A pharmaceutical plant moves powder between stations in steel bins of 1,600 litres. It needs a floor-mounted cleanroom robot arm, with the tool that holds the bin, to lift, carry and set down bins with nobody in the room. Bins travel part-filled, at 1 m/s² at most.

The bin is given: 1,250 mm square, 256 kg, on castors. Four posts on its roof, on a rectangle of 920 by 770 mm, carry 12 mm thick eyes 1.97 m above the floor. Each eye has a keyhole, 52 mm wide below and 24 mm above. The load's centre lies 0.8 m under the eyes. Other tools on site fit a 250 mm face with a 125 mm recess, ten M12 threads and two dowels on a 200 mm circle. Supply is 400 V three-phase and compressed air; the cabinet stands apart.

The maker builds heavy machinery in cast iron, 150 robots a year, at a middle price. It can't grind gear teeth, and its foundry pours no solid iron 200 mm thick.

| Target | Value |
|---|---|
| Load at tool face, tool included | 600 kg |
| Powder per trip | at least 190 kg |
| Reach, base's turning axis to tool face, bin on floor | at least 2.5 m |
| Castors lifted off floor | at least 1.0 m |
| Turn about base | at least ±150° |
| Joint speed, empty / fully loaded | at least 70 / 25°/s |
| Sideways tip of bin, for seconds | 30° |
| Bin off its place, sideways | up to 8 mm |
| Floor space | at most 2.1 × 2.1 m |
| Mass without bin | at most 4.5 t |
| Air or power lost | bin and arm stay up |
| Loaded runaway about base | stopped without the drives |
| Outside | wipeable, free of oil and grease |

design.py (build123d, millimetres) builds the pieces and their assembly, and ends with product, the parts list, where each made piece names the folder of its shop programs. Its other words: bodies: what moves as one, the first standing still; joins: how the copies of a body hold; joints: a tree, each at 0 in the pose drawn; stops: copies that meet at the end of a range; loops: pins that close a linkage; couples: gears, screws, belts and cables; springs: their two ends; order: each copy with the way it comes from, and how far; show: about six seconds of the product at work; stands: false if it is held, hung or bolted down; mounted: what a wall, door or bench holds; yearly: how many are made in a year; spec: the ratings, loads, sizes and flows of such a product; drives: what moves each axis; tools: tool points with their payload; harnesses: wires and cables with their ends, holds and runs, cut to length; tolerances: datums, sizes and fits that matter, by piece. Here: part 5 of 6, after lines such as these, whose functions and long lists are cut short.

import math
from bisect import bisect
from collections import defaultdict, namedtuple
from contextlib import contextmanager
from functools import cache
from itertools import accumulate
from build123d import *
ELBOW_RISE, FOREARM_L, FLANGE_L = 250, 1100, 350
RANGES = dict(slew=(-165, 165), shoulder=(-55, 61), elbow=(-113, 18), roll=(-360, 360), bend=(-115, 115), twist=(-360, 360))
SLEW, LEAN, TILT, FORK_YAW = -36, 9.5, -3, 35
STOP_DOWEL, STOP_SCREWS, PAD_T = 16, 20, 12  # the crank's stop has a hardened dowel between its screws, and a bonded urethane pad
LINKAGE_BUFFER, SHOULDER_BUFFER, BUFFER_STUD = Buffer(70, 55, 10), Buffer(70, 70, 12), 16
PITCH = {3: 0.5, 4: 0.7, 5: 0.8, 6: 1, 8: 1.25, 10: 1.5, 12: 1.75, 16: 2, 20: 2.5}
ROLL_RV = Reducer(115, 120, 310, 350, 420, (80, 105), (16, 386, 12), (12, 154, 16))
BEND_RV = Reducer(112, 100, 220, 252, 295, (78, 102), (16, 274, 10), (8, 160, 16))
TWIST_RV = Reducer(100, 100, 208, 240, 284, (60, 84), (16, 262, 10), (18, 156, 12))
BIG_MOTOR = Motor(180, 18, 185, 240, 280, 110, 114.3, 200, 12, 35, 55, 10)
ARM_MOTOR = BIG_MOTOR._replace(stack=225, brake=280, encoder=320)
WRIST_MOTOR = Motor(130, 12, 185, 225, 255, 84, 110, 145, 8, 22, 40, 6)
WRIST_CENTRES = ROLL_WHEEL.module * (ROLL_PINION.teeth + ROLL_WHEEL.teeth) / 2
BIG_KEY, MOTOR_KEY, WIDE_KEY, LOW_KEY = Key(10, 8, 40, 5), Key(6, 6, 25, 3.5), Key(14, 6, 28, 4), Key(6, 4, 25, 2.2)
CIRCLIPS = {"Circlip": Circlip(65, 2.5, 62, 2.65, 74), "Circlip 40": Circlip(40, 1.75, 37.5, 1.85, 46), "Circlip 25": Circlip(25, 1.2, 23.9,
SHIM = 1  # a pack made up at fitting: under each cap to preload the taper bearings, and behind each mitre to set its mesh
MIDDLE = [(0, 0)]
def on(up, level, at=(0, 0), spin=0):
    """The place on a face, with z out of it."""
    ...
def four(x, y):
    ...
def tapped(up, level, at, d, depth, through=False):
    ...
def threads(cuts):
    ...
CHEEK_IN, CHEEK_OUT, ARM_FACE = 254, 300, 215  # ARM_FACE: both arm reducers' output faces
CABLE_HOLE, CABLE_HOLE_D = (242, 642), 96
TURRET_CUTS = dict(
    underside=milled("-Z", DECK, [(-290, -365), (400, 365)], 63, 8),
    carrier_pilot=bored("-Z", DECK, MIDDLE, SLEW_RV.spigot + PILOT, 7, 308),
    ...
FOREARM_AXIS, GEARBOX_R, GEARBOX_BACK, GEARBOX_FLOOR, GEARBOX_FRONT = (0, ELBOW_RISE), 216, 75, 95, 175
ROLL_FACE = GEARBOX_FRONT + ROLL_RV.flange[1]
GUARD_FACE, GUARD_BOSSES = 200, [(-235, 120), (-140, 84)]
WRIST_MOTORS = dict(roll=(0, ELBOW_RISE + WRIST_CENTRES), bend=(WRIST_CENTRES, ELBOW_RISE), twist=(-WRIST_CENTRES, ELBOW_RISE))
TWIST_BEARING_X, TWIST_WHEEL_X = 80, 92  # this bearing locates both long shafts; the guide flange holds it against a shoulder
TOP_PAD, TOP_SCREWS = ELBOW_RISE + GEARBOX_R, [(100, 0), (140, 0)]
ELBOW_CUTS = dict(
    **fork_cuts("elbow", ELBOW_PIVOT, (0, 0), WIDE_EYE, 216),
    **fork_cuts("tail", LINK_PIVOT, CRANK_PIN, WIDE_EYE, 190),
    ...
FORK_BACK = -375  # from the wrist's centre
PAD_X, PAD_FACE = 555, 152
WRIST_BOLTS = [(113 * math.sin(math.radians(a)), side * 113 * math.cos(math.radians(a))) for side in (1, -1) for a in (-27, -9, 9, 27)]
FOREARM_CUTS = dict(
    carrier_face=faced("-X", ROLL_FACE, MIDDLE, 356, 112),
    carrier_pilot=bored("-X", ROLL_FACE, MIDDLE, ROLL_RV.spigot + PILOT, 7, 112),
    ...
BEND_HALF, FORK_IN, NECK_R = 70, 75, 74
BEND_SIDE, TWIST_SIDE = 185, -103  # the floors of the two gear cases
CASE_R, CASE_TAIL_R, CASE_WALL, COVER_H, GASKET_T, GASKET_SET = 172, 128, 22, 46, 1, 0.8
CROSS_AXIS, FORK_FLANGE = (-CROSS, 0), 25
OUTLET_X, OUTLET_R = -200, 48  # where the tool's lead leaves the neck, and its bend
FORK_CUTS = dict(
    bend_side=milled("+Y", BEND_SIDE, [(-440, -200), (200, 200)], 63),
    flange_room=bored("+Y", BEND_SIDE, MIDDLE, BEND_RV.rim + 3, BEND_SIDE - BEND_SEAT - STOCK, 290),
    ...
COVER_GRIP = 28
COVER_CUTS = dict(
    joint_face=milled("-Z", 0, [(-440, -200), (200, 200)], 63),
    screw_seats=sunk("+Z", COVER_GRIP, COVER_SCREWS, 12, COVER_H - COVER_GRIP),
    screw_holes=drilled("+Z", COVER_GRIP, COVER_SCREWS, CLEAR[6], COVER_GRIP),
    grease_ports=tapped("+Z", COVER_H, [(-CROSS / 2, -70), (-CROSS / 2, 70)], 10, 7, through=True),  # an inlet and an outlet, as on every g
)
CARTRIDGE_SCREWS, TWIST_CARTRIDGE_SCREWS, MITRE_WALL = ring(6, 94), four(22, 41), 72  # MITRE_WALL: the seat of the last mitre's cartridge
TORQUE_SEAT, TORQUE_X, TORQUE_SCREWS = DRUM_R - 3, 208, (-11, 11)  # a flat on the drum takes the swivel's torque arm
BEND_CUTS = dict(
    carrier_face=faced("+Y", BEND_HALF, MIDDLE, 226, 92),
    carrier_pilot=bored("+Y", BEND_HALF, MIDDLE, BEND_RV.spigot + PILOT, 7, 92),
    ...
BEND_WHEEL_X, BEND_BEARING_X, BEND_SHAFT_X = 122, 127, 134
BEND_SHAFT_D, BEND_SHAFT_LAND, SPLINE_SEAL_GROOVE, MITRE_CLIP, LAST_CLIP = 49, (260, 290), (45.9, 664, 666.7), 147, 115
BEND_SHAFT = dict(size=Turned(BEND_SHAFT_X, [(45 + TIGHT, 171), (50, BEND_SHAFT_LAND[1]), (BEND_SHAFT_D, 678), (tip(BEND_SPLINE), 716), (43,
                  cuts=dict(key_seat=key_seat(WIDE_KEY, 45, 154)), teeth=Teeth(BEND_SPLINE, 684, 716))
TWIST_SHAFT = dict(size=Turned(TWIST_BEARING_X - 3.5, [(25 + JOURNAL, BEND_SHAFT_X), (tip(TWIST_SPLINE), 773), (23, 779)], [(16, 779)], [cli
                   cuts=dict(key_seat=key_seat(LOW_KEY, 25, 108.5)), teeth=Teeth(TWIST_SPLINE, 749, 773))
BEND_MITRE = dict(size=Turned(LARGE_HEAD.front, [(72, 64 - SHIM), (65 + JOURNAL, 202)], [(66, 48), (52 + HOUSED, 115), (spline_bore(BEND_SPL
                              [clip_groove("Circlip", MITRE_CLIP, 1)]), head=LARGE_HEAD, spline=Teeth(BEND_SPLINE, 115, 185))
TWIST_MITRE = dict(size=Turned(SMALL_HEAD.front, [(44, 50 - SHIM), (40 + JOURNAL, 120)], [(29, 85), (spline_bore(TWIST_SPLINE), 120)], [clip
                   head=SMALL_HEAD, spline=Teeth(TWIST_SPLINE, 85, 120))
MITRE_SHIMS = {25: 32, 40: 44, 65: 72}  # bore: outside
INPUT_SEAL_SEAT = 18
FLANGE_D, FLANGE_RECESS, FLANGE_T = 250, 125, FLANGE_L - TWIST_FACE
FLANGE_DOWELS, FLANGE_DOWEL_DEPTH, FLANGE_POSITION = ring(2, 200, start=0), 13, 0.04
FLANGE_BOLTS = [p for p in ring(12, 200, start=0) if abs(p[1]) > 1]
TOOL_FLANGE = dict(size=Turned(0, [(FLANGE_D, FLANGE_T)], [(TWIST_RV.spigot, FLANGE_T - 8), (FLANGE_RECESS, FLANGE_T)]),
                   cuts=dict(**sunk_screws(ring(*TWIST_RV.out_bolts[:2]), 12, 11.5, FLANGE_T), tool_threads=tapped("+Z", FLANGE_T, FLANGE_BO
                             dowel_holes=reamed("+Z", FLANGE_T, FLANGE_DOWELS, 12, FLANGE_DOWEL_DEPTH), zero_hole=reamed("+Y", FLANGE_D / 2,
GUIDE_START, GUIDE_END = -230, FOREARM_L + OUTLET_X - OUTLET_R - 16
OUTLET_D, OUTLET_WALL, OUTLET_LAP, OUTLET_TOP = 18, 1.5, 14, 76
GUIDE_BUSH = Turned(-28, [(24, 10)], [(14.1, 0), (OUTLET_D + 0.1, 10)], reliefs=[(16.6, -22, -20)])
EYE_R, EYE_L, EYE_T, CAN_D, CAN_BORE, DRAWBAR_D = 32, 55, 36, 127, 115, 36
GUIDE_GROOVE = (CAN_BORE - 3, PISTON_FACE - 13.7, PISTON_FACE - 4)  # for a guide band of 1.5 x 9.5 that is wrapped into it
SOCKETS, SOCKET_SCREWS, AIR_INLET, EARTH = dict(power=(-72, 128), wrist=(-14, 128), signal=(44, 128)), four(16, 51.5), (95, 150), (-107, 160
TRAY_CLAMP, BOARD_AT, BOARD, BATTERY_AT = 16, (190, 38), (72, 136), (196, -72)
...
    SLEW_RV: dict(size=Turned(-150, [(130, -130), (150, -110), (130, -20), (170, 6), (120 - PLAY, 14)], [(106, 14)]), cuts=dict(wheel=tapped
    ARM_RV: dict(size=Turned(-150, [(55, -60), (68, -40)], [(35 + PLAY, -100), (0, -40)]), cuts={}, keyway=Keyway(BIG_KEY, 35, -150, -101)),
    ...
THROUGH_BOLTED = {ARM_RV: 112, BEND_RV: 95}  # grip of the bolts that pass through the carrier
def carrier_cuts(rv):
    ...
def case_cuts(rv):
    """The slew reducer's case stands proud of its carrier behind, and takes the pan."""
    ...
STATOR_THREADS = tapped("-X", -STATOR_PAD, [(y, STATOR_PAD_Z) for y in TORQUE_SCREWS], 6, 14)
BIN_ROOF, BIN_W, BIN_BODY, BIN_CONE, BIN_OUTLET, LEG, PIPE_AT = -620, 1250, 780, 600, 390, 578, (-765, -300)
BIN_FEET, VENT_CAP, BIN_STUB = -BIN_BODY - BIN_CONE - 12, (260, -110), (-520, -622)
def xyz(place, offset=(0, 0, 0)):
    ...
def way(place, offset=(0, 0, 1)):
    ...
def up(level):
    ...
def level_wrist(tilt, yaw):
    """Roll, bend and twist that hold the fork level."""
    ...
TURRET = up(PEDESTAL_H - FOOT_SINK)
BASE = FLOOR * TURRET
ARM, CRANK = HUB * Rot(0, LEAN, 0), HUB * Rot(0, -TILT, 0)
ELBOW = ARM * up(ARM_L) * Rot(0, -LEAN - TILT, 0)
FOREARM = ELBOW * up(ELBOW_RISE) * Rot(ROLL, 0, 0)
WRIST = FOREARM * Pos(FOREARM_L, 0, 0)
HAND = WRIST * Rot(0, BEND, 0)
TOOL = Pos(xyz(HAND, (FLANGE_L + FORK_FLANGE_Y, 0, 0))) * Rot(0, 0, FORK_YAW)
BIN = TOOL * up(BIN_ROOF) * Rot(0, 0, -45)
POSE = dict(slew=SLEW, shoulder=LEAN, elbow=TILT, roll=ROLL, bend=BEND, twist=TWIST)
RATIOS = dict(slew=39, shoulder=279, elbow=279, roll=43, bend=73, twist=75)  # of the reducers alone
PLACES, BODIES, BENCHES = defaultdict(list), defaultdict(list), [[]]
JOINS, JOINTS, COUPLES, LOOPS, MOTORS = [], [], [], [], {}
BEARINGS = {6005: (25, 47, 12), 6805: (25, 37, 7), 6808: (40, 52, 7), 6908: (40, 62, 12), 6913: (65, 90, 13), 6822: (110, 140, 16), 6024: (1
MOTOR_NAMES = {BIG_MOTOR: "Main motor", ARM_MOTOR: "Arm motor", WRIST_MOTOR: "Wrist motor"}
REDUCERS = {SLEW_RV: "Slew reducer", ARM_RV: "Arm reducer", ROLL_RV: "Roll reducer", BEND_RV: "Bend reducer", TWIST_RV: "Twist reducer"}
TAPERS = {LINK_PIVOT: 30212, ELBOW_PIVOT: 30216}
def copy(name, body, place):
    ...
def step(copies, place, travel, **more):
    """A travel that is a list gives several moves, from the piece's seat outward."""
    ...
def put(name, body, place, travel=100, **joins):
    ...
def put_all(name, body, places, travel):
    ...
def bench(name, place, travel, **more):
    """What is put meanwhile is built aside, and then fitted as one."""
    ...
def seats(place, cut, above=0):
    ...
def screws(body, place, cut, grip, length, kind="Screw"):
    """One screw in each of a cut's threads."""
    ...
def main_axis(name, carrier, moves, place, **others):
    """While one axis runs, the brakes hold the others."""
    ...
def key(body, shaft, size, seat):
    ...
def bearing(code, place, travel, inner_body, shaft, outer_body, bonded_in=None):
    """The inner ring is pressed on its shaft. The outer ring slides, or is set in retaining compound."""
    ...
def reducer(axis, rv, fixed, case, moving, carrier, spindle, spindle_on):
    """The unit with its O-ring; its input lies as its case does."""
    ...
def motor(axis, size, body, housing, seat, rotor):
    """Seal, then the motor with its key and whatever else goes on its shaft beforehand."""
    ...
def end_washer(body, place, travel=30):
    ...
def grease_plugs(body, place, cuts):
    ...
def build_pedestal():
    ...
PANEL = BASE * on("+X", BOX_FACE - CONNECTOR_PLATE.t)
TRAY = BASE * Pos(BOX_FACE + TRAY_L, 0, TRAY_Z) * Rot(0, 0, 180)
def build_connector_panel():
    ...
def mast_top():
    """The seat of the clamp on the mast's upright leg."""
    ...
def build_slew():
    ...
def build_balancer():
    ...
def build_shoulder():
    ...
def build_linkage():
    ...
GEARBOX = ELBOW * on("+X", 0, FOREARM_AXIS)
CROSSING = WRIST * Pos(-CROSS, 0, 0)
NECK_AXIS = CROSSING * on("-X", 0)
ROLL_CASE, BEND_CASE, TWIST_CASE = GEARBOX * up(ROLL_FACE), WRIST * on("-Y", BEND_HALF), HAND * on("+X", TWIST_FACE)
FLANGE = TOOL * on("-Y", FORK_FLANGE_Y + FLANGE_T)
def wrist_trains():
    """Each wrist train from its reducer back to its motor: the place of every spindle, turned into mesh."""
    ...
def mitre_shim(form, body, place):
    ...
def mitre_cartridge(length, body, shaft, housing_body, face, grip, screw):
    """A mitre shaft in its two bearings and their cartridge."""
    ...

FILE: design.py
def build_wrist(at):
    put("Wrist fork", "forearm", WRIST)
    put("Outlet bend", "forearm", WRIST * Pos(OUTLET_X, 0, 0), [(0, 0, -42), (-250, 0, 0)], glue=["Wrist fork-1"])
    mouth = WRIST * on("+X", OUTLET_X - OUTLET_R - OUTLET_LAP)
    with bench("guide bush", mouth, -150):
        put("Guide bush", "forearm", mouth, glue=["Outlet bend-1"])
        put("Guide O-ring", "forearm", mouth * up(GUIDE_BUSH.reliefs[0][1] + 1), -20)
    grease_plugs("forearm", WRIST, FORK_CUTS)
    mitre_cartridge("Long", "bend cross shaft", at["bend cross shaft"], "forearm", CROSSING * on("+Y", BEND_SIDE - 12), 6, 16)
    mitre_cartridge("Short", "twist cross shaft", at["twist cross shaft"], "forearm", CROSSING * on("-Y", -BEND_HALF), 25, 35)
    with bench("input mitres", NECK_AXIS, 150):
        outer = put("Bend mitre", "bend mitre", at["bend mitre"])
        mitre_shim(BEND_MITRE, "bend mitre", NECK_AXIS)
        bearing(6913, NECK_AXIS * up(64), 140, "bend mitre", outer, "forearm")
        put("Input cartridge", "forearm", WRIST * on("-X", FORK_BACK), 140)
        bearing(6913, NECK_AXIS * up(134), 70, "bend mitre", outer, "forearm")
        put("Circlip", "bend mitre", NECK_AXIS * up(MITRE_CLIP), 70)
        put("Shaft seal 65x100", "forearm", WRIST * on("-X", FORK_BACK - INPUT_SEAL_SEAT), 70, press=["Input cartridge-1"])
        with bench("inner mitre", NECK_AXIS, -110):
            inner = put("Twist mitre", "twist mitre", at["twist mitre"])
            mitre_shim(TWIST_MITRE, "twist mitre", NECK_AXIS)
            bearing(6808, NECK_AXIS * up(50), 90, "twist mitre", inner, "bend mitre", outer)
            put("Mitre spacer", "twist mitre", NECK_AXIS)
            bearing(6808, NECK_AXIS * up(108), 30, "twist mitre", inner, "bend mitre", outer)
    screws("forearm", WRIST, FORK_CUTS["input_threads"], 12, 25)
    put("Bend housing", "bend housing", HAND, [(350, 0, 0)])
    grease_plugs("bend housing", HAND, BEND_CUTS)
    with bench("bend reducer", BEND_CASE, -160):
        reducer("bend", BEND_RV, "forearm", BEND_CASE, "bend housing", HAND * on("-Y", BEND_HALF), "bend input", "forearm")
    screws("forearm", WRIST, FORK_CUTS["reducer_threads"], 24, 40)
    screws("bend housing", HAND, BEND_CUTS["carrier_threads"], THROUGH_BOLTED[BEND_RV], 120)
    mitre_cartridge("Short", "trunnion shaft", at["trunnion shaft"], "bend housing", HAND * on("-Y", -BEND_HALF), 25, 35)
    put("Shaft seal 110x130", "forearm", WRIST * on("+Y", TWIST_SIDE + FORK_CUTS["trunnion_seat"].depth + 1), -70, press=["Wrist fork-1"])
    bearing(6822, WRIST * on("-Y", TWIST_SIDE + FORK_CUTS["trunnion_seat"].depth), 70, "bend housing", "Short cartridge-2", "forearm")
    with bench("last mitre", TWIST_CASE, 250):
        last = at["twist input"]
        mitre = put("Twist mitre", "twist input", last)
        mitre_shim(TWIST_MITRE, "twist input", last)
        bearing(6908, last * up(50), 90, "twist input", mitre, "bend housing")
        put("Twist cartridge", "bend housing", HAND * on("+X", MITRE_WALL))
        bearing(6908, last * up(LAST_CLIP - BEARINGS[6908][2]), 40, "twist input", mitre, "bend housing")
        put("Circlip 40", "twist input", last * up(LAST_CLIP), 30)
    screws("bend housing", HAND, BEND_CUTS["cartridge_threads"], 25, 35)
    with bench("twist reducer", TWIST_CASE, 220):
        reducer("twist", TWIST_RV, "bend housing", TWIST_CASE, "tool", FLANGE, "twist input", "bend housing")
    screws("bend housing", HAND, BEND_CUTS["reducer_threads"], 24, 40)
    for name, body, place in (("Side pinion", "bend cross shaft", at["bend cross shaft"] * up(BEND_SIDE)), ("Side wheel", "bend input", WRIST * on("+Y", BEND_SIDE)),
                              ("Side pinion", "twist cross shaft", at["twist cross shaft"] * up(-TWIST_SIDE)), ("Side wheel", "twist side wheel", at["trunnion shaft"] * up(-TWIST_SIDE))):
        put(name, body, place, 50)
        end_washer("trunnion shaft" if body == "twist side wheel" else body, place * up(25))
    for cut in (FORK_CUTS["bend_cover_threads"], FORK_CUTS["twist_cover_threads"]):
        put("Wrist gasket", "forearm", WRIST * on(cut.up, cut.level), 60)
        put("Wrist cover", "forearm", WRIST * on(cut.up, cut.level) * up(GASKET_SET), 60)
        screws("forearm", WRIST, cut, GASKET_SET + COVER_GRIP, 40)
        grease_plugs("forearm", PLACES["Wrist cover"][-1], COVER_CUTS)
    put("Tool flange", "tool", FLANGE, 40)
    screws("tool", FLANGE, carrier_cuts(TWIST_RV)["threads"], TOOL_FLANGE["cuts"]["screw_seats"].level, 30)

def build_upper_arm():
    main_axis("roll", "elbow housing", "forearm", ROLL_CASE)
    main_axis("bend", "forearm", "bend housing", WRIST * on("+Y", 0))
    main_axis("twist", "bend housing", "tool", TWIST_CASE)
    at, seat = wrist_trains()
    # Each inner ring is backed by a sleeve from behind while the twist shaft is pressed into it.
    bearing(6005, GEARBOX * up(TWIST_BEARING_X), -30, "twist shaft", "Twist shaft-1", "elbow housing")
    with bench("long shafts", GEARBOX, 150):
        inner, outer = at["twist shaft"], at["bend shaft"]
        shaft = put("Bend shaft", "bend shaft", outer)
        key("bend shaft", outer, WIDE_KEY, BEND_SHAFT["cuts"]["key_seat"])
        put("Bend wheel", "bend shaft", outer * up(BEND_WHEEL_X), -60, press=[shaft])
        put("Spline O-ring", "bend shaft", outer * up(sum(SPLINE_SEAL_GROOVE[1:]) / 2), 80)
        bearing(6805, GEARBOX * up(BEND_BEARING_X), -30, "twist shaft", "Twist shaft-1", "bend shaft")
        put("Circlip 37", "bend shaft", outer * on("-Z", BEND_BEARING_X), 30)
        shaft = put("Twist shaft", "twist shaft", inner, 680)
        key("twist shaft", inner, LOW_KEY, TWIST_SHAFT["cuts"]["key_seat"])
        put("Twist wheel", "twist shaft", inner * up(TWIST_WHEEL_X), -60, press=[shaft])
    put("Circlip 25", "twist shaft", inner * on("-Z", TWIST_BEARING_X), 30)
    with bench("roll reducer", GEARBOX, 660):
        reducer("roll", ROLL_RV, "elbow housing", ROLL_CASE, "forearm", FOREARM * on("+X", ROLL_FACE), "roll input", "elbow housing")
        wheel = INPUTS[ROLL_RV]["cuts"]["wheel"]
        put("Roll wheel", "roll input", ROLL_CASE * on("-Z", wheel.level), 40)
        screws("roll input", ROLL_CASE, wheel, 10, 20)
    screws("elbow housing", ELBOW, ELBOW_CUTS["reducer_threads"], 25, 45)
    put("Shaft seal 50x72", "roll input", ROLL_CASE * up(-9), 520, press=["Roll reducer input-1"])
    put("Forearm", "forearm", FOREARM, [(600, 0, 0)])
    screws("forearm", FOREARM * on("+X", ROLL_FACE), carrier_cuts(ROLL_RV)["threads"], 29, 55)
    grease_plugs("forearm", FOREARM, FOREARM_CUTS)
    with bench("wrist", GEARBOX, 130):
        build_wrist(at)
    for side in (1, -1):
        row = FOREARM_CUTS["wrist_threads"]._replace(at=[p for p in WRIST_BOLTS if p[1] * side > 0])
        put_all("Screw M16x50", "forearm", seats(FOREARM, row, FORK_FLANGE), [(0, 0, 55), (0, 150 * side, 0)])
    with bench("guide tube", GEARBOX, -1000):
        tube = put("Guide tube", "elbow housing", GEARBOX)
        put("Guide flange", "elbow housing", GEARBOX * on("-Z", GEARBOX_BACK), 350, glue=[tube])
    screws("elbow housing", ELBOW, ELBOW_CUTS["guide_threads"], 5, 12)
    for axis, grip in zip(WRIST_MOTORS, (42, 17, 7)):
        rotor = f"{axis} rotor"
        with motor(axis, WRIST_MOTOR, "elbow housing", "Elbow housing-1", seat[axis], at[rotor]):
            with bench(f"{axis} pinion", at[rotor], 100):
                pinion = put(f"{axis.title()} pinion", rotor, at[rotor])
                if axis == "roll":
                    bearing(6907, at[rotor] * up(33), -50, rotor, pinion, "elbow housing")
            screws(rotor, at[rotor], rotor_cuts(WRIST_MOTOR)["end_thread"], grip, grip + 18)
    screws("elbow housing", ELBOW, ELBOW_CUTS["motor_threads"], WRIST_MOTOR.flange, 25)
    put("Guide grommet", "elbow housing", GEARBOX * on("-Z", GUIDE_START), 250, press=["Guide tube-1"])
    put("Outlet grommet", "forearm", WRIST * Pos(OUTLET_X, 0, OUTLET_TOP), press=["Outlet bend-1"])


def build_covers():
    for side, level in (("near", -CHEEK_OUT), ("far", CHEEK_OUT + UPPER_COVER_SHEET.t)):
        for name in ("Upper cover", "Lower cover"):
            put(name, "turret", TURRET * on("-Y", level), math.copysign(40, -level))
        screws("turret", TURRET, TURRET_CUTS[f"{side}_cover_threads"], UPPER_COVER_SHEET.t, 12, "Button screw")
    put("Tail cover", "elbow housing", ELBOW * on("-Y", ELBOW_CUTS["cover_threads"].level), 40)
    screws("elbow housing", ELBOW, ELBOW_CUTS["cover_threads"], TAIL_COVER.t, 12)
    put("Motor guard", "elbow housing", ELBOW * on("-Y", GUARD_FACE + MOTOR_GUARD.t), -40)
    screws("elbow housing", ELBOW, ELBOW_CUTS["guard_threads"], MOTOR_GUARD.t, 20, "Button screw")
    put("Junction plate", "elbow housing", ELBOW * on("+Z", TOP_PAD, (0, -30), 90), 40)
    screws("elbow housing", ELBOW, ELBOW_CUTS["top_threads"], JUNCTION_PLATE.t, 16)
    put("Arm junction box", "elbow housing", ARM_BOX, 80)
    screws("elbow housing", ARM_BOX, BOX_THREADS, JUNCTION_PLATE.t, 12)
    bracket = ELBOW * on("-Y", -WRIST_CENTRES - WRIST_MOTOR.square / 2)
    put("Cable bracket", "elbow housing", bracket, 40)
    put_all("Lead clip", "elbow housing", [bracket * on("+Z", CABLE_BRACKET.t, p, -90) for p in BRACKET_SCREWS], 30)
    screws("elbow housing", bracket, tapped("+Z", 0, BRACKET_SCREWS, 5, 0), CABLE_BRACKET.t + 2, 12)
    put("Forearm gasket", "forearm", FOREARM * on("-Y", -PAD_FACE), 40)
    put("Forearm cover", "forearm", FOREARM * on("-Y", -PAD_FACE - GASKET_SET), 40)
    screws("forearm", FOREARM, FOREARM_CUTS["cover_threads"], GASKET_SET + FOREARM_COVER.t, 12, "Button screw")


ARM_BOX = ELBOW * on("-Y", 30 - JUNCTION_PLATE.t, (JUNCTION_AT[0], TOP_PAD + JUNCTION_AT[1]))
FORK_BOX, VALVE = (TOOL * on("-X", PRONG_X - RAIL.w / 2, (y, RAIL_Z), 180) for y in (TOOL_BOX_Y, VALVE_Y))
BIN_SENSORS = {name: TOOL * on("-Y", -PRONG_END - FORK_PLATE_T, (PRONG_X, z)) for name, z in SENSOR_Z.items()}
SWIVEL_STATOR, SWIVEL_ROTOR = HAND * on("+X", FLANGE_L), FLANGE * up(FLANGE_T)
LOCKS = {side: TOOL * on("+Y", PRONG_BACK + PLUG_T, (hand * PRONG_X, PIN_Z)) for side, hand in (("near", -1), ("far", 1))}


def build_prong(side, hand):
    x, beam = hand * PRONG_X, "Fork beam-1"
    rail = put(f"{side.title()} rail", "tool", TOOL * on("+Y", 0, (x, RAIL_Z)), -100, weld=[beam])
    plug = TOOL * on("-Y", RAIL.start, (x, RAIL_Z))
    end_plug = put("Rail plug", "tool", plug, weld=[rail])
    block = put("Pin block", "tool", TOOL * on("-Y", PRONG_BACK, (x, PRONG_Z)), [(0, -100, 0)], weld=[beam])
    put("Prong plug", "tool", TOOL * on("+Y", PRONG_BACK, (x, PIN_Z), 180), 150, weld=[block])
    knee = TOOL * Pos(x - hand * PIN_BLOCK.w / 2, PRONG_BACK - 20, BEAM_Z - BEAM.h / 2) * Rot(0, 0, 90 - 90 * hand)
    put("Knee gusset", "tool", knee * on("-Y", KNEE_GUSSET.t / 2), [(0, -200, 0)], weld=[beam, block])
    put("Root plate", "tool", TOOL * on("+X", hand * (BEAM.end + ROOT_PLATE.t / 2) - ROOT_PLATE.t / 2), 60 * hand, weld=[beam, rail, block])
    for seat in seats(plug, RAIL_PLUG.cuts["dowel_holes"], -12):
        put("Rail dowel", "tool", seat, 30, press=[end_plug])
    front = put("Sensor plate" if side == "far" else "Front plate", "tool", TOOL * on("-Y", -PRONG_END, (x, 0)))
    screws("tool", plug, RAIL_PLUG.cuts["threads"], FORK_PLATE_T, 30)
    nose = TOOL * on("+Y", -PRONG_END, (x, PRONG_Z))
    block = put("Pin block", "tool", nose, [(0, 200, 0)], weld=[front])
    put("Block cap", "tool", nose * up(PIN_BLOCK.end), [(0, 200, 0)], weld=[block])
    put("Carrying pin", "tool", TOOL * on("-Y", -PRONG_END - FORK_PLATE_T, (x, PIN_Z)), weld=[front])
    lock, body = LOCKS[side], f"{side} lock"
    JOINTS.append({"name": body, "type": "slide", "on": "tool", "moves": body, "at": xyz(lock), "axis": way(lock), "range": [-LOCK_STROKE, 0], "after": {"bin": BIN_LIFT}})
    with bench(body, lock, 280):
        step([copy("Lock cylinder", "tool", lock * up(LOCK_BACK)), copy("Lock rod", body, lock * up(LOCK_BACK))], lock, 100)
        with bench(f"{side} lock housing", lock, 200):
            housing = put("Lock housing", "tool", lock)
            for level in LOCK_BUSHES:
                put("Bush 30", "tool", lock * up(level), 120, press=[housing])
        screws("tool", lock, LOCK_HOUSING["cuts"]["cylinder_threads"], CYLINDER_GRIP, 120)
        put("Lock pin", body, lock)
    screws("tool", lock, tapped("+Z", 0, LOCK_SCREWS, 6, 0), 14, 25)


def build_fork():
    put_all("Flange dowel", "tool", seats(FLANGE, TOOL_FLANGE["cuts"]["dowel_holes"], -FLANGE_DOWEL_DEPTH), 40)
    JOINS.extend([f"Flange dowel-{k}", "Tool flange-1", "press"] for k in (1, 2))
    with bench("fork", FLANGE, 60):
        beam = put("Fork beam", "tool", TOOL * on("+X", 0, (BEAM_Y, BEAM_Z)))
        back = put("Back plate", "tool", TOOL * on("-Y", NECK.start), -60, weld=[beam])
        for x in (-25, 25):
            put("Top gusset", "tool", TOOL * on("+X", x - TOP_GUSSET.t / 2), [(0, 150, 0)], weld=[beam, back])
        neck = put("Fork neck", "tool", TOOL * on("+Y", 0), weld=[back])
        put("Fork adapter", "tool", FLANGE * up(FLANGE_T), -60, weld=[neck])
        build_prong("near", -1)
        build_prong("far", 1)
        clips = seats(PLACES["Fork beam"][0], BEAM_CUTS["clip_threads"])
        put_all("Lead clip", "tool", clips[:2], 30)
        put_all("Lock clip", "tool", clips[2:], 30)
        screws("tool", PLACES["Fork beam"][0], BEAM_CUTS["clip_threads"], 2, 8)
        put("Fork junction box", "tool", FORK_BOX, 60)
        put("Lock valve", "tool", VALVE, 60)
        screws("tool", PLACES["Far rail"][0], RAIL_CUTS["device_threads"], 34, 40)
        put_all("Sensor clip", "tool", [seat * Rot(0, 0, 180) for seat in seats(PLACES["Far rail"][0], RAIL_CUTS["clip_thread"])], 30)
        screws("tool", PLACES["Far rail"][0], RAIL_CUTS["clip_thread"], 2, 8)
        for sensor in BIN_SENSORS.values():
            put("Bin sensor", "tool", sensor, 60)
            screws("tool", sensor, tapped("+Z", 0, SENSOR_SCREWS, 4, 0), SENSOR[2] - 10, 16)
        step([copy("Swivel rotor", "tool", SWIVEL_ROTOR), copy("Swivel stator", "bend housing", SWIVEL_STATOR)], SWIVEL_ROTOR, -100)
        screws("tool", PLACES["Back plate"][0], BACK_PLATE.cuts["swivel_threads"], SWIVEL_FRONT - SWIVEL_BACK, 90)
    put_all("Fork screw", "tool", seats(FLANGE, TOOL_FLANGE["cuts"]["tool_threads"], 22), 320)
    for seat in seats(PLACES["Fork beam"][0], BEAM_CUTS["front_ways"]):
        put("Hole plug", "tool", seat, 20, press=[beam])
    for at in FLANGE_BOLTS:
        put("Hole plug", "tool", TOOL * on("+Y", NECK.start, at), 20, press=[back])
    strap = HAND * on("-Y", -TORQUE_SEAT, (TORQUE_X - TORQUE_TAIL, 0))
    put("Torque arm", "bend housing", strap, 60)
    for place, cut in ((HAND, BEND_CUTS["torque_threads"]), (SWIVEL_STATOR, STATOR_THREADS)):
        put_all("Strap screw with thread lock", "bend housing", seats(place, cut, TORQUE_T), 21)
    for body, place, cut, turn in (("forearm", WRIST, FORK_CUTS["clip_thread"], 0), ("bend housing", strap, TORQUE_ARM.cuts["clip_thread"], -90)):
        put("Lead clip", body, seats(place, cut)[0] * Rot(0, 0, turn), 30)
        screws(body, place, cut, 2, 8)
    castors = [BIN * Pos(x, y, BIN_FEET) * Rot(0, 0, 180) for x, y in four(LEG, LEG)]
    # The castors swivel and roll, and are listed with the bin
    load = [copy("Bin", "bin", BIN)] + [copy("Castor fork", "bin", c) for c in castors] + [copy("Castor wheel", "bin", c * on("+Y", 0, (-50, -136))) for c in castors]
    JOINTS.append({"name": "bin", "type": "slide", "on": "tool", "moves": "bin", "at": xyz(TOOL, (PRONG_X, POST_Y, PIN_Z)), "axis": way(TOOL), "range": [0, BIN_PLAY], "holds_by": "load"})
    step(load, TOOL, [(0, 0, BIN_LIFT), (0, -39, 0), (0, 0, -300)], aside={f"Lock {part}-{k}": way(TOOL, (0, -LOCK_STROKE, 0)) for part in ("pin", "rod") for k in (1, 2)})


for build in (build_pedestal, build_connector_panel, build_slew, build_shoulder, build_balancer, build_linkage, build_upper_arm, build_covers, build_fork):
    build()


# ---------------------------------------------------------------- wiring
ENCODER_SOCKETS = {axis: (f"J{k + 3}", (-18, 21.5 * (k - 2.5))) for k, axis in enumerate(RANGES)}
TOOL_NETS = [("+24V", "brown", 0.05), ("0V", "blue", 0.05), ("UNLOCK", "red", 0.1), ("UNLOCK_RETURN", "pink", 0.1), ("NEAR_LOCKED", "white", 0.01), ("FAR_LOCKED", "grey", 0.01),
             ("BIN_STANDS", "green", 0.01), ("BIN_PRESENT", "yellow", 0.01), ("SCREEN", "screen", 0)]
INSERTS = dict(power=(24, 40, 690), wrist=(40, 16, 500), signal=(72, 10, 250))  # pins, amps, volts; the power insert is modular, with twelve large pins and twelve small ones
EARTH_WIRE = "10 mm2 PTFE flex 600 V green-yellow"
ON_PANEL = {"after": "Trunk clamp-1"}  # plugged on the bench, before the connector panel goes into the base


def encoder_nets(axis):
    return ["ENC5V", "GND", "BACKUP", "GND", f"{axis.upper()}_P", f"{axis.upper()}_N", "SCREEN"]


BOARD_NETS = ["+5V", "GND", *(net for axis in RANGES for net in encoder_nets(axis)[4:6]), "SCREEN"]


def end(label, by, place, **more):
    return {"on": label, "by": by, "at": xyz(place), "out": way(place), "row": way(place, (0, 1, 0)), **more}


def held(name, k, bundle):
    place = PLACES[name][k - 1]
    middle = (-CLIP_ARM, 0, bundle / 2 + 2.2) if "clip" in name else (0, 0, -1) if "grommet" in name else (0, 0, clamp_rise(bundle))
    return {"by": f"{name}-{k}", "at": xyz(place, middle), "along": way(place, (0, 0, 1) if "grommet" in name else (0, 1, 0))}


def breakout(place, at, along):
    return {"at": xyz(place, at), "along": way(place, along)}


def via(place, *points):
    return [xyz(place, p) for p in points]


def sleeved(*run, cover="braid"):
    return {"via": list(run), "cover": cover}


def hose(start, finish):
    return {"kind": "PU hose 4x2.5", "d": 4, "from": start, "to": finish}


def tool_cable(start, finish, first_pin=1):
    return {"kind": "8x0.14 screened robot cable", "d": 5.4, "from": start, "to": finish, "cores": [[net, str(first_pin + k), str(k + 1), colour, amps] for k, (net, colour, amps) in enumerate(TOOL_NETS)]}


def motor_cables(axis, k, big):
    """A wrist motor has one sheathed cable. A large one has a sheathed, screened torsion cable for each phase, since four such cores in one sheath would not bear the slew."""
    socket, amps, brake = ("power", 24 if axis == "slew" else 30, 1.1) if big else ("wrist", 13, 0.5)
    phases = [[f"{axis.upper()}_{net}", str(4 * k + n), str(n), colour, amps] for n, net, colour in ((1, "U", "brown"), (2, "V", "black"), (3, "W", "grey"))]
    pair = [[f"{axis.upper()}_{net}", str(2 * k + n + 8), str(n), f"{colour} 0.5 mm2", brake] for n, net, colour in ((5, "BRAKE", "white"), (6, "BRAKE_0V", "blue"))]
    earth = ["PE", str(4 * k + 4), "4", "green-yellow", 0]
    cables = [*(("1x10", 7, [phase]) for phase in phases), ("2x0.5", 4.7, pair)] if big else [("4x2.5+2x0.5", 9.2, [*phases, earth, *pair])]
    return [{"kind": f"{size} screened PTFE robot cable 600 V", "d": d, "from": socket, "to": axis, "cores": cores} for size, d, cores in cables]


def arm_harness():
    ends = {name: end(f"{name.title()} socket-1", "heavy-duty", PANEL * Pos(*at, 16), amps=INSERTS[name][1], keyed="by their inserts", **ON_PANEL) for name, at in SOCKETS.items()}
    ends["earth"] = end("Earth screw-1", "ring M6", PANEL * Pos(*EARTH, CONNECTOR_PLATE.t) * Rot(90, 0, 0), **ON_PANEL)
    ends.update(air=end("Air inlet-1", "fitting", PANEL * Pos(*AIR_INLET, 20), **ON_PANEL), board={"board": "Encoder board-1", "ref": "J1", **ON_PANEL},
                box_in=end("Arm junction box-1", "M12 12", ARM_BOX * Pos(24, 10, 45), keyed="male and female"), box_out=end("Arm junction box-1", "M12 12", ARM_BOX * Pos(-24, 10, 45), keyed="male and female"),
                air_in=end("Arm junction box-1", "fitting", ARM_BOX * Pos(24, -16, 45)), air_out=end("Arm junction box-1", "fitting", ARM_BOX * Pos(-24, -16, 45)),
                swivel=end("Swivel stator-1", "M12 12", SWIVEL_STATOR * on("-Z", STATOR_SOCKET_Z, STATOR_SOCKETS[0]), fitted_in_place=True),
                swivel_air=end("Swivel stator-1", "fitting", SWIVEL_STATOR * on("-Z", STATOR_SOCKET_Z, STATOR_SOCKETS[1])))
    pin = {net: k + 1 for k, net in enumerate(BOARD_NETS)}
    wires = [[net, f"signal.{pin[net]}", f"board.{pin[net]}", f"AWG22 {colour}", amps] for net, colour, amps in (("+5V", "red", 0.8), ("GND", "black", 0.8), ("SCREEN", "green", 0.02))]
    wires.append(["PE", f"power.{INSERTS['power'][0] + 1}", "earth.1", EARTH_WIRE, 0])  # from the insert's own earth terminal
    cables = [tool_cable("signal", "box_in", len(BOARD_NETS) + 1), hose("air", "air_in"), tool_cable("box_out", "swivel"), hose("air_out", "swivel_air")]
    for k, axis in enumerate(RANGES):
        unit, big = MOTORS[axis], MOTORS[axis]["size"] is not WRIST_MOTOR
        power, encoder = (unit["seat"] * mouth for mouth in sockets(unit["size"]))
        ends[axis] = end(unit["stator"], "M40" if big else "M23", power, keyed="by length and label", fitted_in_place=True)
        ends[f"{axis}_encoder"] = end(unit["encoder"], "M12 8", encoder, keyed="by length and label", fitted_in_place=True)
        ends[f"{axis}_board"] = {"board": "Encoder board-1", "ref": ENCODER_SOCKETS[axis][0], "keyed": "by length and label", **ON_PANEL}
        cables += motor_cables(axis, k % 3, big)
        wires += [["PE", f"power.{4 * k + 4}", f"{axis}.4", EARTH_WIRE, 0]] * big
        cables.append({"kind": "2x0.14 screened PTFE cable, twisted pair", "d": 3.2, "from": "signal", "to": "board",
                       "cores": [[net, str(pin[net]), str(pin[net]), colour, 0.02] for net, colour in zip(encoder_nets(axis)[4:6], ("blue", "white"))]})
        cables.append({"kind": "6x0.25 screened robot cable, twisted pairs", "d": 6.1, "from": f"{axis}_board", "to": f"{axis}_encoder",
                       "cores": [[net, str(n + 1), str(n + 1), colour, 0.12 if n < 2 else 0.02] for n, (net, colour) in enumerate(zip(encoder_nets(axis), ("red", "black", "orange", "grey", "blue", "white", "screen")))]})
    holds = dict(tray=held("Trunk clamp", 1, TRUNK) | ON_PANEL, mast=held("Trunk clamp", 2, TRUNK), near=held("Branch clamp", 1, BRANCH), far=held("Branch clamp", 2, BRANCH),
                 near_hole=held("Cheek grommet", 1, BRANCH), far_hole=held("Cheek grommet", 2, BRANCH),
                 hub=held("Arm clamp", 1, ARM_BUNDLE), head=held("Arm clamp", 2, ARM_BUNDLE), tail=held("Arm clamp", 3, ARM_BUNDLE),
                 guide=held("Guide grommet", 1, TOOL_LEAD), outlet=held("Outlet grommet", 1, TOOL_LEAD), cheek=held("Lead clip", 5, TOOL_LEAD), strap=held("Lead clip", 6, TOOL_LEAD),
                 lower_clip=held("Lead clip", 1, TOOL_LEAD), upper_clip=held("Lead clip", 2, TOOL_LEAD),
                 to_box=breakout(ELBOW, (54, -150, 480), (0, 0.6, 0.8)), from_box=breakout(ELBOW, (14, -150, 480), (0, -0.6, -0.8)),
                 in_base=breakout(TRAY, (TRAY_CLAMP + 32, 0, BASE_TRAY.t + clamp_rise(TRUNK)), (-1, 0, 0)), in_turret=breakout(mast_top(), (0, 42, clamp_rise(TRUNK)), (0, 1, 0)),
                 at_shoulder=breakout(TURRET, (338, -500, 608), (0.6, -0.75, 0.2)), at_elbow=breakout(TURRET, (338, 500, 608), (0.6, 0.75, 0.2)),
                 at_wrist=breakout(ELBOW, (-390, -30, 205), (0.9, -0.1, 0.4)), at_swivel=breakout(HAND, (280, -190, 0), (1, 0, 0)))
    runs = [["power", 180, "in_base"], ["wrist", 160, "in_base"], ["signal", 165, "in_base"], ["power", 150, "earth"], ["air", 245, "in_base"], ["signal", 185, *via(BASE, (-295, 70, 140), (-340, 95, 135)), "board"],
            *([f"{axis}_board", length, "in_base"] for axis, length in zip(RANGES, (190, 170, 160, 150, 145, 145))),
            # the trunk lies in one turn on the base's floor, which opens and closes like a clock spring, and then rises along axis 1
            sleeved("in_base", 32, "tray"), sleeved("mast", 42, "in_turret"),
            sleeved("tray", 1250, *via(BASE, (-40, -70, 55), (80, -160, 30), (195, -80, 28), (200, 50, 28), (115, 110, 30), (30, 65, 62), (0, 10, 140), (0, 0, 380)), "mast"),
            sleeved("in_turret", 410, *via(TURRET, (0, 70, 630), (50, 190, 620), (125, 240, 590)), "slew"), ["in_turret", 430, *via(TURRET, (0, 70, 660), (70, 180, 680), (145, 190, 678)), "slew_encoder"]]
    for axis, side, hand in (("shoulder", "near", -1), ("elbow", "far", 1)):
        runs += [sleeved("in_turret", 565, *via(TURRET, (25, 35 * hand, 630), (50, 80 * hand, 540), (110, 160 * hand, 430), (200, 230 * hand, 440)), side, 185,
                         *via(TURRET, (226, 228 * hand, 605), (240, 255 * hand, 642)), f"{side}_hole"),
                 # outside the cheek a sealed conduit guards the cables, and ends in a fitting on the plug's shell
                 sleeved(f"{side}_hole", 235, f"at_{axis}", 163, axis, cover=f"conduit {CONDUIT_BORE}"), [f"at_{axis}", 290, f"{axis}_encoder"]]
    runs += [sleeved("in_turret", 775, *via(TURRET, (15, -50, 760), (90, -60, 930), (170, 50, 1000)), "hub", 945, *via(ARM, (-20, 80, 90), (-60, 60, 400), (-40, 40, 700)), "head", 620,
                     *via(ARM, (-100, 30, 985), (-190, -20, 1040)), *via(ELBOW, (-150, 0, 130), (-200, 95, 110)), "tail", 365, *via(ELBOW, (-450, 60, 115), (-460, -10, 170)), "at_wrist")]
    for axis, (power, encoder) in zip(WRIST_MOTORS, ((280, 245), (305, 245), (290, 205))):
        runs += [sleeved("at_wrist", power, axis), ["at_wrist", encoder, f"{axis}_encoder"]]
    runs += [sleeved("at_wrist", 430, *via(ELBOW, (-200, -195, 215)), "lower_clip", 325, *via(ELBOW, (50, -210, 310)), "to_box"), ["to_box", 120, "box_in"], ["to_box", 150, "air_in"],
             ["box_out", 120, "from_box"], ["air_out", 150, "from_box"],
             sleeved("from_box", 255, *via(ELBOW, (20, -205, 350)), "upper_clip", 505, *via(ELBOW, (-230, -195, 290), (-320, -110, 285), (-300, -20, 260)), "guide"),
             ["guide", 1215, *via(GEARBOX, (0, 0, 400), (0, 0, GUIDE_END)), *via(WRIST, (OUTLET_X - 14, 0, 14)), "outlet"],
             # the loop beside the wrist crosses axis 5 only, and ends on the swivel's stator
             sleeved("outlet", 185, *via(WRIST, (-215, -3, 115), (-255, -14, 126), (-292, -42, 125)), "cheek", 720, *via(WRIST, (-298, -180, 120), (-225, -275, 95), (-90, -295, 55)),
                     *via(HAND, (70, -250, 0), (180, -198, 0)), "strap", 20, "at_swivel"),
             ["at_swivel", 68, "swivel"], ["at_swivel", 108, "swivel_air"]]
    return {"name": "Arm", "ends": ends, "holds": holds, "runs": runs, "wires": wires, "cables": cables}

def fork_harness():
    """The tool's lead from the swivel's rotor on; all of it turns with the fork."""
    socket, port = (SWIVEL_ROTOR * on("+Z", SWIVEL_FRONT, at) for at in ROTOR_SOCKETS)
    ends = dict(swivel=end("Swivel rotor-1", "M12 12", socket, keyed="male and female"), swivel_air=end("Swivel rotor-1", "fitting", port),
                fork=end("Fork junction box-1", "M12 12", FORK_BOX * on("-X", -55, (20, 17)), keyed="male and female"), valve=end("Lock valve-1", "fitting", VALVE * on("+Z", 34, (-20, 0))))
    holds = dict(start=breakout(TOOL, (0, 305, 128), (0, -0.85, -0.5)), beam=held("Lead clip", 3, TOOL_LEAD), corner=held("Lead clip", 4, TOOL_LEAD), at_fork=breakout(TOOL, (375, 140, -112), (0, -1, 0)))
    runs = [["swivel", 57, "start"], ["swivel_air", 95, "start"], sleeved("start", 335, *via(TOOL, (0, 245, 55), (10, 238, -40), (50, 248, -100)), "beam", 162, "corner", 170, "at_fork"),
            ["at_fork", 81, "fork"], ["at_fork", 405, *via(TOOL, (345, -30, -125), (325, -170, -138)), "valve"]]
    return {"name": "Fork", "ends": ends, "holds": holds, "runs": runs, "cables": [tool_cable("swivel", "fork"), hose("swivel_air", "valve")]}


def lock_harness(side, k):
    """The air hose and the reed switch's lead of one lock cylinder."""
    back, x = LOCKS[side] * on("-Z", LOCK_BACK - CYLINDER_L), (2 * k - 3) * PRONG_X
    ends = dict(valve=end("Lock valve-1", "fitting", VALVE * on("-Y", -22, (40 - 30 * k, 17))), box=end("Fork junction box-1", "M8 3", FORK_BOX * on("-Y", -40, (60 - 40 * k, 17)), keyed="by length"),
                port=end(f"Lock cylinder-{k}", "fitting", back * Pos(0, 8, 0)), switch=end(f"Lock cylinder-{k}", "lead", back * Pos(0, -8, 0)))
    if side == "near":
        holds = dict(start=breakout(TOOL, (370, 110, -235), (0, 0.9, 0.4)), first=held("Lock clip", 1, LOCK_LEAD), second=held("Lock clip", 2, LOCK_LEAD), finish=breakout(TOOL, (x, -28, PIN_Z), (0, 1, 0)))
        runs = [["valve", 435, "start"], ["box", 195, "start"], sleeved("start", 215, "first", 545, "second", 510, *via(TOOL, (-360, 180, -190), (-370, -63, -260)), "finish"), ["finish", 46, "port"], ["finish", 46, "switch"]]
    else:
        holds = dict(start=breakout(TOOL, (x - 15, -53, PIN_Z), (0.3, 1, 0)))
        runs = [["valve", 255, "start"], ["box", 112, "start"], ["start", 75, "port"], ["start", 75, "switch"]]
    return {"name": f"{side.title()} lock", "ends": ends, "holds": holds, "runs": runs, "cables": [hose("valve", "port"), {"kind": "reed switch cable", "d": 3, "from": "box", "to": "switch", "amps": 0.01}]}


def sensor_harness(name, k, socket, to_clip, to_sensor, *points):
    ends = dict(box=end("Fork junction box-1", "M8 3", FORK_BOX * socket, keyed="by length"), sensor=end(f"Bin sensor-{k}", "lead", BIN_SENSORS[name] * on("-X", -SENSOR[0] / 2, (0, 7))))
    return {"name": f"Bin {name}", "ends": ends, "holds": dict(clip=held("Sensor clip", k, SENSOR_LEAD)), "runs": [["box", to_clip, "clip", to_sensor, *via(TOOL, *points), "sensor"]],
            "cables": [{"kind": "sensor cable", "d": 3, "from": "box", "to": "sensor", "amps": 0.02}]}


HARNESSES = [
    arm_harness(), fork_harness(), lock_harness("near", 1), lock_harness("far", 2),
    {"name": "Valve", "ends": dict(box=end("Fork junction box-1", "M8 3", FORK_BOX * on("+X", 55, (20, 17))), coil=end("Lock valve-1", "lead", VALVE * on("-X", 3, (45, 17)))),
     "runs": [["box", 135, "coil"]], "cables": [{"kind": "2x0.25 cable", "d": 3.8, "from": "box", "to": "coil", "cores": [["UNLOCK", "1", "1", "black", 0.1], ["UNLOCK_RETURN", "3", "2", "blue", 0.1]]}]},
    sensor_harness("stands", 1, on("+X", 55, (-20, 17)), 155, 200, (382, -325, -196), (392, -364, -229)),
    sensor_harness("present", 2, on("-Y", -40, (42, 17)), 165, 312, (380, -300, -240), (385, -362, -335)),
    {"name": "Battery", "after": "Battery pack-1", "ends": dict(board={"board": "Encoder board-1", "ref": "J2"}, cell=end("Battery pack-1", "lead", PLACES["Battery pack"][0] * up(22))),
     "runs": [["cell", 95, "board"]], "wires": [["BAT", "cell.1", "board.1", "AWG24 red", 0.01], ["GND", "cell.2", "board.2", "AWG24 black", 0.01]]},
]

# ---------------------------------------------------------------- what each piece is
WHITE, BLACK, BRIGHT, GREY = "#f2f2f4 paint", "#121212 paint", "polished stainless steel", "#8f8c8e paint"
MADE = {
    ("ductile iron", WHITE): "Base, Turret, Motor bell, Lower arm, Crank, Rear link, Elbow housing, Forearm, Wrist fork, Bend housing",  # EN-GJS-500-7
    ("aluminium A356", WHITE): "Wrist cover",
    ("mild steel S235", WHITE): "Near counterweight, Far counterweight, Motor guard, Harness mast",
    ("steel C45", WHITE): "Balancer eye, Fixed stop",
    ("alloy steel 42CrMo4", BLACK): "Buffer housing",
    ("mild steel S235", GREY): "Floor plate, Column, Pedestal rib, Top plate",
    ("mild steel S235", "zinc steel"): "Connector plate, Base tray, Slew pan, Balancer can, Balancer rear end, Balancer front end, Balancer piston, Eye spacer, Gear washer, "
                                       "Mitre spacer, Long spacer, Short spacer",
    ("steel C45", "zinc steel"): "Arm dog, Arm stop",
    ("steel C45", BLACK): "Link cap, Elbow cap",
    ("steel C45", "steel"): "Hub journal, Long cartridge, Short cartridge, Twist cartridge, Input cartridge, Cable tube",
    ("alloy steel 42CrMo4", "steel"): "Crank pin, Tail pin, Elbow pin, Balancer pin, Bend shaft, Twist shaft",
    ("alloy steel 42CrMo4", "chrome"): "Drawbar",
    ("alloy steel 42CrMo4", "nickel"): "Tool flange",
    ("case-hardening steel 16MnCr5", "steel"): "Slew pinion, Slew wheel, Roll pinion, Roll wheel, Bend mitre, Twist mitre, Long mitre shaft, Short mitre shaft, "
                                               "Bend pinion, Bend wheel, Twist pinion, Twist wheel, Side pinion, Side wheel",
    ("spring steel", "blackened steel"): "Outer spring, Inner spring",
    ("rubber", "black rubber"): "Wrist gasket, Pan gasket, Forearm gasket, Stop pad, Arm pad",  # the gaskets NBR, the pads urethane of 95 Shore A
    ("phosphor bronze", "bronze"): "Guide bush",
    ("acetal (POM)", "white plastic"): "Tube liner",
    ("FR4", "green"): "Encoder board",
    ("stainless steel 304", "stainless steel"): "Floor cover, Upper cover, Lower cover, Cable bracket, Guide tube, Guide flange, Outlet bend, Carrying pin, Lock pin, Slew buffer",
    ("stainless steel 304", BRIGHT): "Middle panel, Left wing, Right wing, Tail cover, Forearm cover, Junction plate, Fork beam, Pin block, Block cap, Near rail, Far rail, Fork neck, Front plate, "
                                     "Sensor plate, Rail plug, Prong plug, Root plate, Back plate, Top gusset, Knee gusset, Fork adapter, Lock housing, Torque arm",
    ("alloy steel 42CrMo4", WHITE): "Stop blade",
    ("alloy steel 42CrMo4", "blackened steel"): "Buffer cap",
}
PIECES = {name: {"folder": name.lower().replace(" ", "_"), "material": material, "finish": finish} for (material, finish), names in MADE.items() for name in names.split(", ")}


def buy(name, what, material=None, grams=None, finish=None, **more):
    PIECES[name] = {"bought": what, **{k: v for k, v in dict(material=material, grams=grams, finish=finish, **more).items() if v}}


def male(d, start, end, pitch=None):
    return [{"male": True, "d": d, "pitch": pitch or PITCH[d], "from": [0, 0, start], "to": [0, 0, end]}]


def o_ring_bore(rv):
    return rv.body - 3.2


def list_bought():
    finishes = {"Screw M12x85": WHITE, "Screw M12x45": WHITE, "Screw M20x180": WHITE, "Screw M6x40": WHITE, "Screw M6x50": WHITE, "Screw M6x55": WHITE, "Screw M12x30": "zinc steel"}
    for name in PLACES:
        kind, _, size = name.rpartition(" ")
        standard = {"Screw": "ISO4762", "Button screw": "ISO7380", "Set screw": "ISO4026"}.get(kind)
        if standard:
            buy(name, f"{standard} {size}", finish=finishes.get(name, "blackened steel" if kind == "Screw" else "stainless steel"))
    for size in (BIG_KEY, MOTOR_KEY, WIDE_KEY, LOW_KEY):
        buy(f"Key {size.w}x{size.h}x{size.length}", f"round-ended parallel key {size.w} x {size.h} x {size.length}, DIN 6885", "steel", round(size.w * size.h * size.length * 0.0073))
    for (code, (bore, outside, width)), grams in zip(BEARINGS.items(), (80, 22, 34, 112, 220, 500, 2100, 75, 195)):
        for ring_name, share in (("inner", 0.3), ("outer", 0.7)):
            buy(f"Bearing {code} {ring_name}", f"deep groove ball bearing {code}-2RS C3, {bore} x {outside} x {width}", "steel", round(share * grams))
    for (pivot, code), grams in zip(TAPERS.items(), (880, 1650)):
        for ring_name, share in (("cup", 0.33), ("cone", 0.67)):
            buy(f"Bearing {code} {ring_name}", f"tapered roller bearing {code} J2, {pivot.pin} x {pivot.bearing} x {pivot.width}, greased", "steel", round(share * grams))
    for bore, outside in {**MITRE_SHIMS, **{pivot.pin: pivot.sleeve for pivot in TAPERS}}.items():
        buy(f"Shim {bore}", f"shim ring {bore} x {outside} x {SHIM}, steel, in steps of 0.05", "steel", round(0.0062 * (outside ** 2 - bore ** 2)))
    for (shaft, outside, width), grams in zip(SEALS.values(), (26, 22, 52, 55, 60, 80, 45, 85, 50)):
        buy(f"Shaft seal {shaft}x{outside}", f"rotary shaft seal {shaft} x {outside} x {width}, type A, nbr", "rubber", grams, "black rubber")
    for size, power, grams in ((BIG_MOTOR, "7.5 kW, 48 N m at 24 A, brake 80 N m", (22000, 7000, 4200, 800)), (ARM_MOTOR, "9.4 kW, 60 N m at 30 A, brake 80 N m", (27000, 8600, 4200, 800)),
                               (WRIST_MOTOR, "5.4 kW, 26 N m at 13 A, brake 36 N m", (12200, 3900, 2000, 500))):
        what = f"AC servo motor 400 V {power}, 4000 rpm at most, flange {size.square}, with oil seal, 24 V holding brake and absolute encoder"
        for part, g in zip(("stator", "rotor", "brake", "encoder"), grams):
            cuts = dict(rotor=rotor_cuts(size), stator=stator_cuts(size)).get(part, {})
            buy(f"{MOTOR_NAMES[size]} {part}", what, "steel", g, "steel" if part == "rotor" else BLACK, threads=threads(cuts))
    for (rv, name), axis, kilos in zip(REDUCERS.items(), ("slew", "shoulder", "roll", "bend", "twist"), ((37, 121, 7), (25, 64, 1.7), (26, 56, 3), (12, 27, 0.9), (10, 23, 1.7))):
        torque, tilting = REDUCER_RATINGS[axis]
        what = f"cycloidal reducer {rv.rim} x {rv.length}, ratio {RATIOS[axis]}, {torque} N m rated, {DRIVES[axis][1]} at peak, with output seal and main bearings for {tilting} N m of tilt"
        for part, kg, cuts in zip(("case", "carrier", "input"), kilos, (case_cuts(rv), carrier_cuts(rv), INPUTS[rv]["cuts"])):
            buy(f"{name} {part}", what, "steel", 1000 * kg, WHITE if part != "input" else "steel", threads=threads(cuts))
        buy(f"{name} O-ring", f"ORING {o_ring_bore(rv)}x2")
    buy("Foot dowel", "ISO2338 16x50")
    buy("Diamond dowel", "relieved dowel pin 16 x 50 with a press-fit shank, steel, hardened and ground", "steel", 70)
    buy("Stop dowel", f"hardened dowel pin {STOP_DOWEL} m6 x 40, steel, ISO 8734", "steel", 62)
    buy("Pan dowel", "ISO2338 6x20")
    buy("Rail dowel", "ISO2338 8x24", finish="stainless steel")
    buy("Fork screw", "ISO4762 M12x45", finish="zinc steel")
    buy("Strap screw with thread lock", "ISO4762 M6x16", finish="stainless steel")
    buy("Hole plug", f"silicone blanking plug for a hole of {DRIVER_WAY}", "silicone", 2, "grey rubber")
    for name, size, grams in (("Linkage", LINKAGE_BUFFER, 310), ("Shoulder", SHOULDER_BUFFER, 400)):
        buy(f"{name} buffer", f"urethane bump stop {size.d} x {size.h}, 95 Shore A, on a steel plate, stud M{size.stud}", "TPE", grams, "white plastic", threads=male(size.stud, 0, -BUFFER_STUD))
    buy("Guide O-ring", "ORING 14x1.5")
    buy("Flange dowel", "relieved dowel pin 12 x 30 with a press-fit shank, steel, hardened and ground", "steel", 19)
    buy("Foot washer", "ISO7089 M20")
    buy("Earth washer", "ISO7089 M6")
    buy("Earth screw", "ISO7380 M6x8")
    buy("Motor O-ring", f"ORING {WRIST_MOTOR.pilot - 4}x2")
    buy("Slew motor O-ring", f"ORING {int(BIG_MOTOR.pilot) - 4}x2")
    buy("Spline O-ring", f"ORING {SPLINE_SEAL_GROOVE[0]:.0f}x2")
    buy("Drawbar stud", "stud M16 x 45, class 10.9, rolled thread", "steel", 60, "blackened steel", threads=male(16, 0, -45))
    buy("Drawbar wiper", f"rod wiper {DRAWBAR_D} x 46 x 7, polyurethane in a steel case", "rubber", 14, "black rubber")
    buy("Piston guide ring", f"piston guide band, cut to length for a bore of {CAN_BORE} and a groove of {GUIDE_GROOVE[0]} x 9.7, wall 1.45 to 1.48, bronze-filled PTFE", "PTFE", 15, "bronze", flexible=True)
    buy("Eye bolt", "eye bolt DIN580 M20, 1200 kg, steel C15E, zinc-plated", "steel", 450, "zinc steel", threads=male(20, 0, -29))
    buy("Grease plug", "collared screw plug M10, hexagon socket, with bonded seal", "steel", 7, "zinc steel", threads=male(10, 0, -8))
    for (name, clip), grams in zip(CIRCLIPS.items(), (22, 6, 2, 4)):
        kind = "shaft circlip DIN 471" if clip.groove < clip.seat else "bore circlip DIN 472"
        buy(name, f"{kind} {clip.seat} x {clip.t}, groove {clip.groove} x {clip.width}", "spring steel", grams, "blackened steel", flexible=True)
    buy("Bush 30", "high-tensile bronze bush with solid-lubricant plugs 30 x 36 x 36, for 50 MPa in slow swings", "bronze", 80)
    buy("Drawbar bush", "sintered bronze bush 36 x 42 x 24", "bronze", 60)
    buy("Standoff", "brass board spacer M3 x 12, hexagon, tapped through", "brass", 2, threads=threads({"bore": tapped("+Z", 12, MIDDLE, 3, 12)}))
    for name, bundle, grams in (("Trunk clamp", TRUNK, 70), ("Arm clamp", ARM_BUNDLE, 60), ("Branch clamp", BRANCH, 50)):
        buy(name, f"hinged cable clamp for {bundle} mm, rubber-lined, two inserts M6", "PA6", grams, "black plastic", threads=threads({"inserts": CLAMP_THREADS}))
    for name, bundle in (("Lead clip", TOOL_LEAD), ("Lock clip", LOCK_LEAD), ("Sensor clip", SENSOR_LEAD)):
        buy(name, f"stainless P-clip for {bundle} mm, silicone-lined, screw M5", "stainless steel 304", 7)
    for name, bore in (("Guide grommet", 13), ("Outlet grommet", 15)):
        buy(name, f"slit sealing grommet for a bore of {bore}, grips {TOOL_LEAD} mm", "rubber", 2, "black rubber")
    buy("Cheek grommet", f"slit sealing grommet for a bore of {CABLE_HOLE_D - 2}, grips a conduit of {CONDUIT} mm", "silicone", 90, "grey rubber")
    for name, (pins, amps, volts) in INSERTS.items():
        buy(f"{name.title()} socket", f"heavy-duty connector, bulkhead housing 16B, crimp insert with {pins} pins and earth, {amps} A {volts} V", "aluminium", 260, GREY)
    buy("Air inlet", "bulkhead push-in union for 4 mm hose, M12 x 1", "brass", 28, "nickel", threads=male(12, 0, -20, 1))
    buy("Inlet nut", "panel nut M12 x 1", "brass", 5, "nickel", threads=[{**male(12, 0, 4, 1)[0], "male": False}])
    buy("Battery pack", "encoder battery pack 3.6 V 8 Ah, lithium thionyl chloride, with leads and brass inserts", "ABS", 95, "black plastic", threads=threads({"lugs": BATTERY_THREADS}))
    buy("Arm junction box", "user junction box 110 x 70 x 45, M12 sockets, air union, brass inserts, IP67", "ABS", 320, "black plastic", threads=threads({"back": BOX_THREADS}))
    buy("Fork junction box", "sensor and actuator box 24 V, 110 x 80 x 34, one M12 and five M8 sockets, IP67", "ABS", 300, "black plastic")
    swivel = f"through-bore slip ring and rotary air union {FLANGE_D} x {SWIVEL_D} x {SWIVEL_FRONT - SWIVEL_BACK}, 12 ways of 2 A at 24 V on M12 sockets, one air passage for 10 bar, with bearings and seals, IP65"
    buy("Swivel stator", swivel, "aluminium", 5000, threads=threads({"pad": STATOR_THREADS}))
    buy("Swivel rotor", swivel, "aluminium", 3000)
    buy("Bin sensor", "flat inductive sensor 52 x 20 x 19, 24 V, range 10 on stainless steel, with lead and M8 plug, IP67", "ABS", 70, "black plastic")
    buy("Lock valve", "pneumatic solenoid valve 3/2, 24 V DC 2 W, closed at rest, two outlets, exhaust filter", "aluminium", 380, "#2020a8 paint")
    cylinder = f"compact air cylinder 40 x {LOCK_STROKE}, single-acting, extended by its spring, with non-rotating rod, end lock and reed switch"
    buy("Lock cylinder", cylinder, "aluminium", 600)
    buy("Lock rod", cylinder, "steel", 190, threads=male(10, LOCK_STROKE + 4, LOCK_STROKE + 20))
    load = "powder bin 1600 l, stainless steel 316L, with vent pipe, on four castors 200"
    for name, material, grams, finish in (("Bin", "stainless steel 316", 240000, BRIGHT), ("Castor fork", "stainless steel 304", 2400, BRIGHT), ("Castor wheel", "PA6", 1500, "#0b6b52 plastic")):
        buy(name, load, material, grams, finish, prop=True)


SEALS = {size[:2]: size for size in ((50, 72, 8), (55, 72, 8), (60, 95, 10), (65, 100, 10), (75, 110, 10), (80, 125, 10), (100, 120, 8), (100, 140, 10), (110, 130, 8))}
# Weight tilts the slew bearing with 36000 N m and the twist bearing with 3000, or 6800 in a loaded emergency stop. The speeds hold without load; the full load is raised at 40 % of them.
REDUCER_RATINGS = dict(slew=(12200, 44000), shoulder=(12500, 15000), roll=(5400, 20000), bend=(5100, 7000), twist=(4700, 7000))  # torque for 6000 h at a mean 5 rpm; tilting moment
DRIVES = dict(slew=(8600, 20000, 82), shoulder=(12500, 20000, 82), elbow=(12500, 20000, 82), roll=(5000, 9000, 80), bend=(5000, 9000, 80), twist=(4000, 7200, 100))  # rated, peak, speed
CARRIED = dict(bend={"with": "roll"}, twist={"with": "bend"})  # the twist motor turns with the roll too
list_bought()


def carry(seconds, slew, lean, tilt, yaw, lift=0, lock=0):
    """A move that ends with the bin level."""
    angles = zip(POSE, (slew, lean, tilt, *level_wrist(tilt, yaw)))
    return {"move": {**{axis: round(angle - POSE[axis], 1) for axis, angle in angles}, "bin": lift, **{f"{side} lock": lock for side in LOCKS}}, "seconds": seconds}


LOAD_CENTRE = xyz(TOOL, (0, 50, -1100))  # 775 ahead of the wrist's centre and 1100 under axis 6, with the powder lying in the cone
STATION, SUNK = (SLEW, 42, -27, FORK_YAW), (SLEW, 42.5, -28.5, FORK_YAW, BIN_LIFT)


def flange_register(face, pilot, size, inward):
    """Pilot and dowel holes of the tool flange or its mate, measured from the joint face, the pilot and the first hole."""
    centre, dowels = [pilot / 2, 0, face - 3], [[x, y, face + inward * FLANGE_DOWEL_DEPTH / 2] for x, y in FLANGE_DOWELS]
    features = [{"at": centre, "size": size}] + [{"at": at, "size": "H7"} for at in dowels]
    return {"datums": [[FLANGE_D / 2 - 10, 0, face], centre, dowels[0]], "features": [{**feature, "position": FLANGE_POSITION} for feature in features]}


def copies(name, piece):
    return [place * piece for place in PLACES[name]]


if __name__ == "__main__":
    assembly = Compound(children=[
        *copies("Floor plate", make_floor_plate()),  # Floor plate
        *copies("Column", make_column()),  # Column
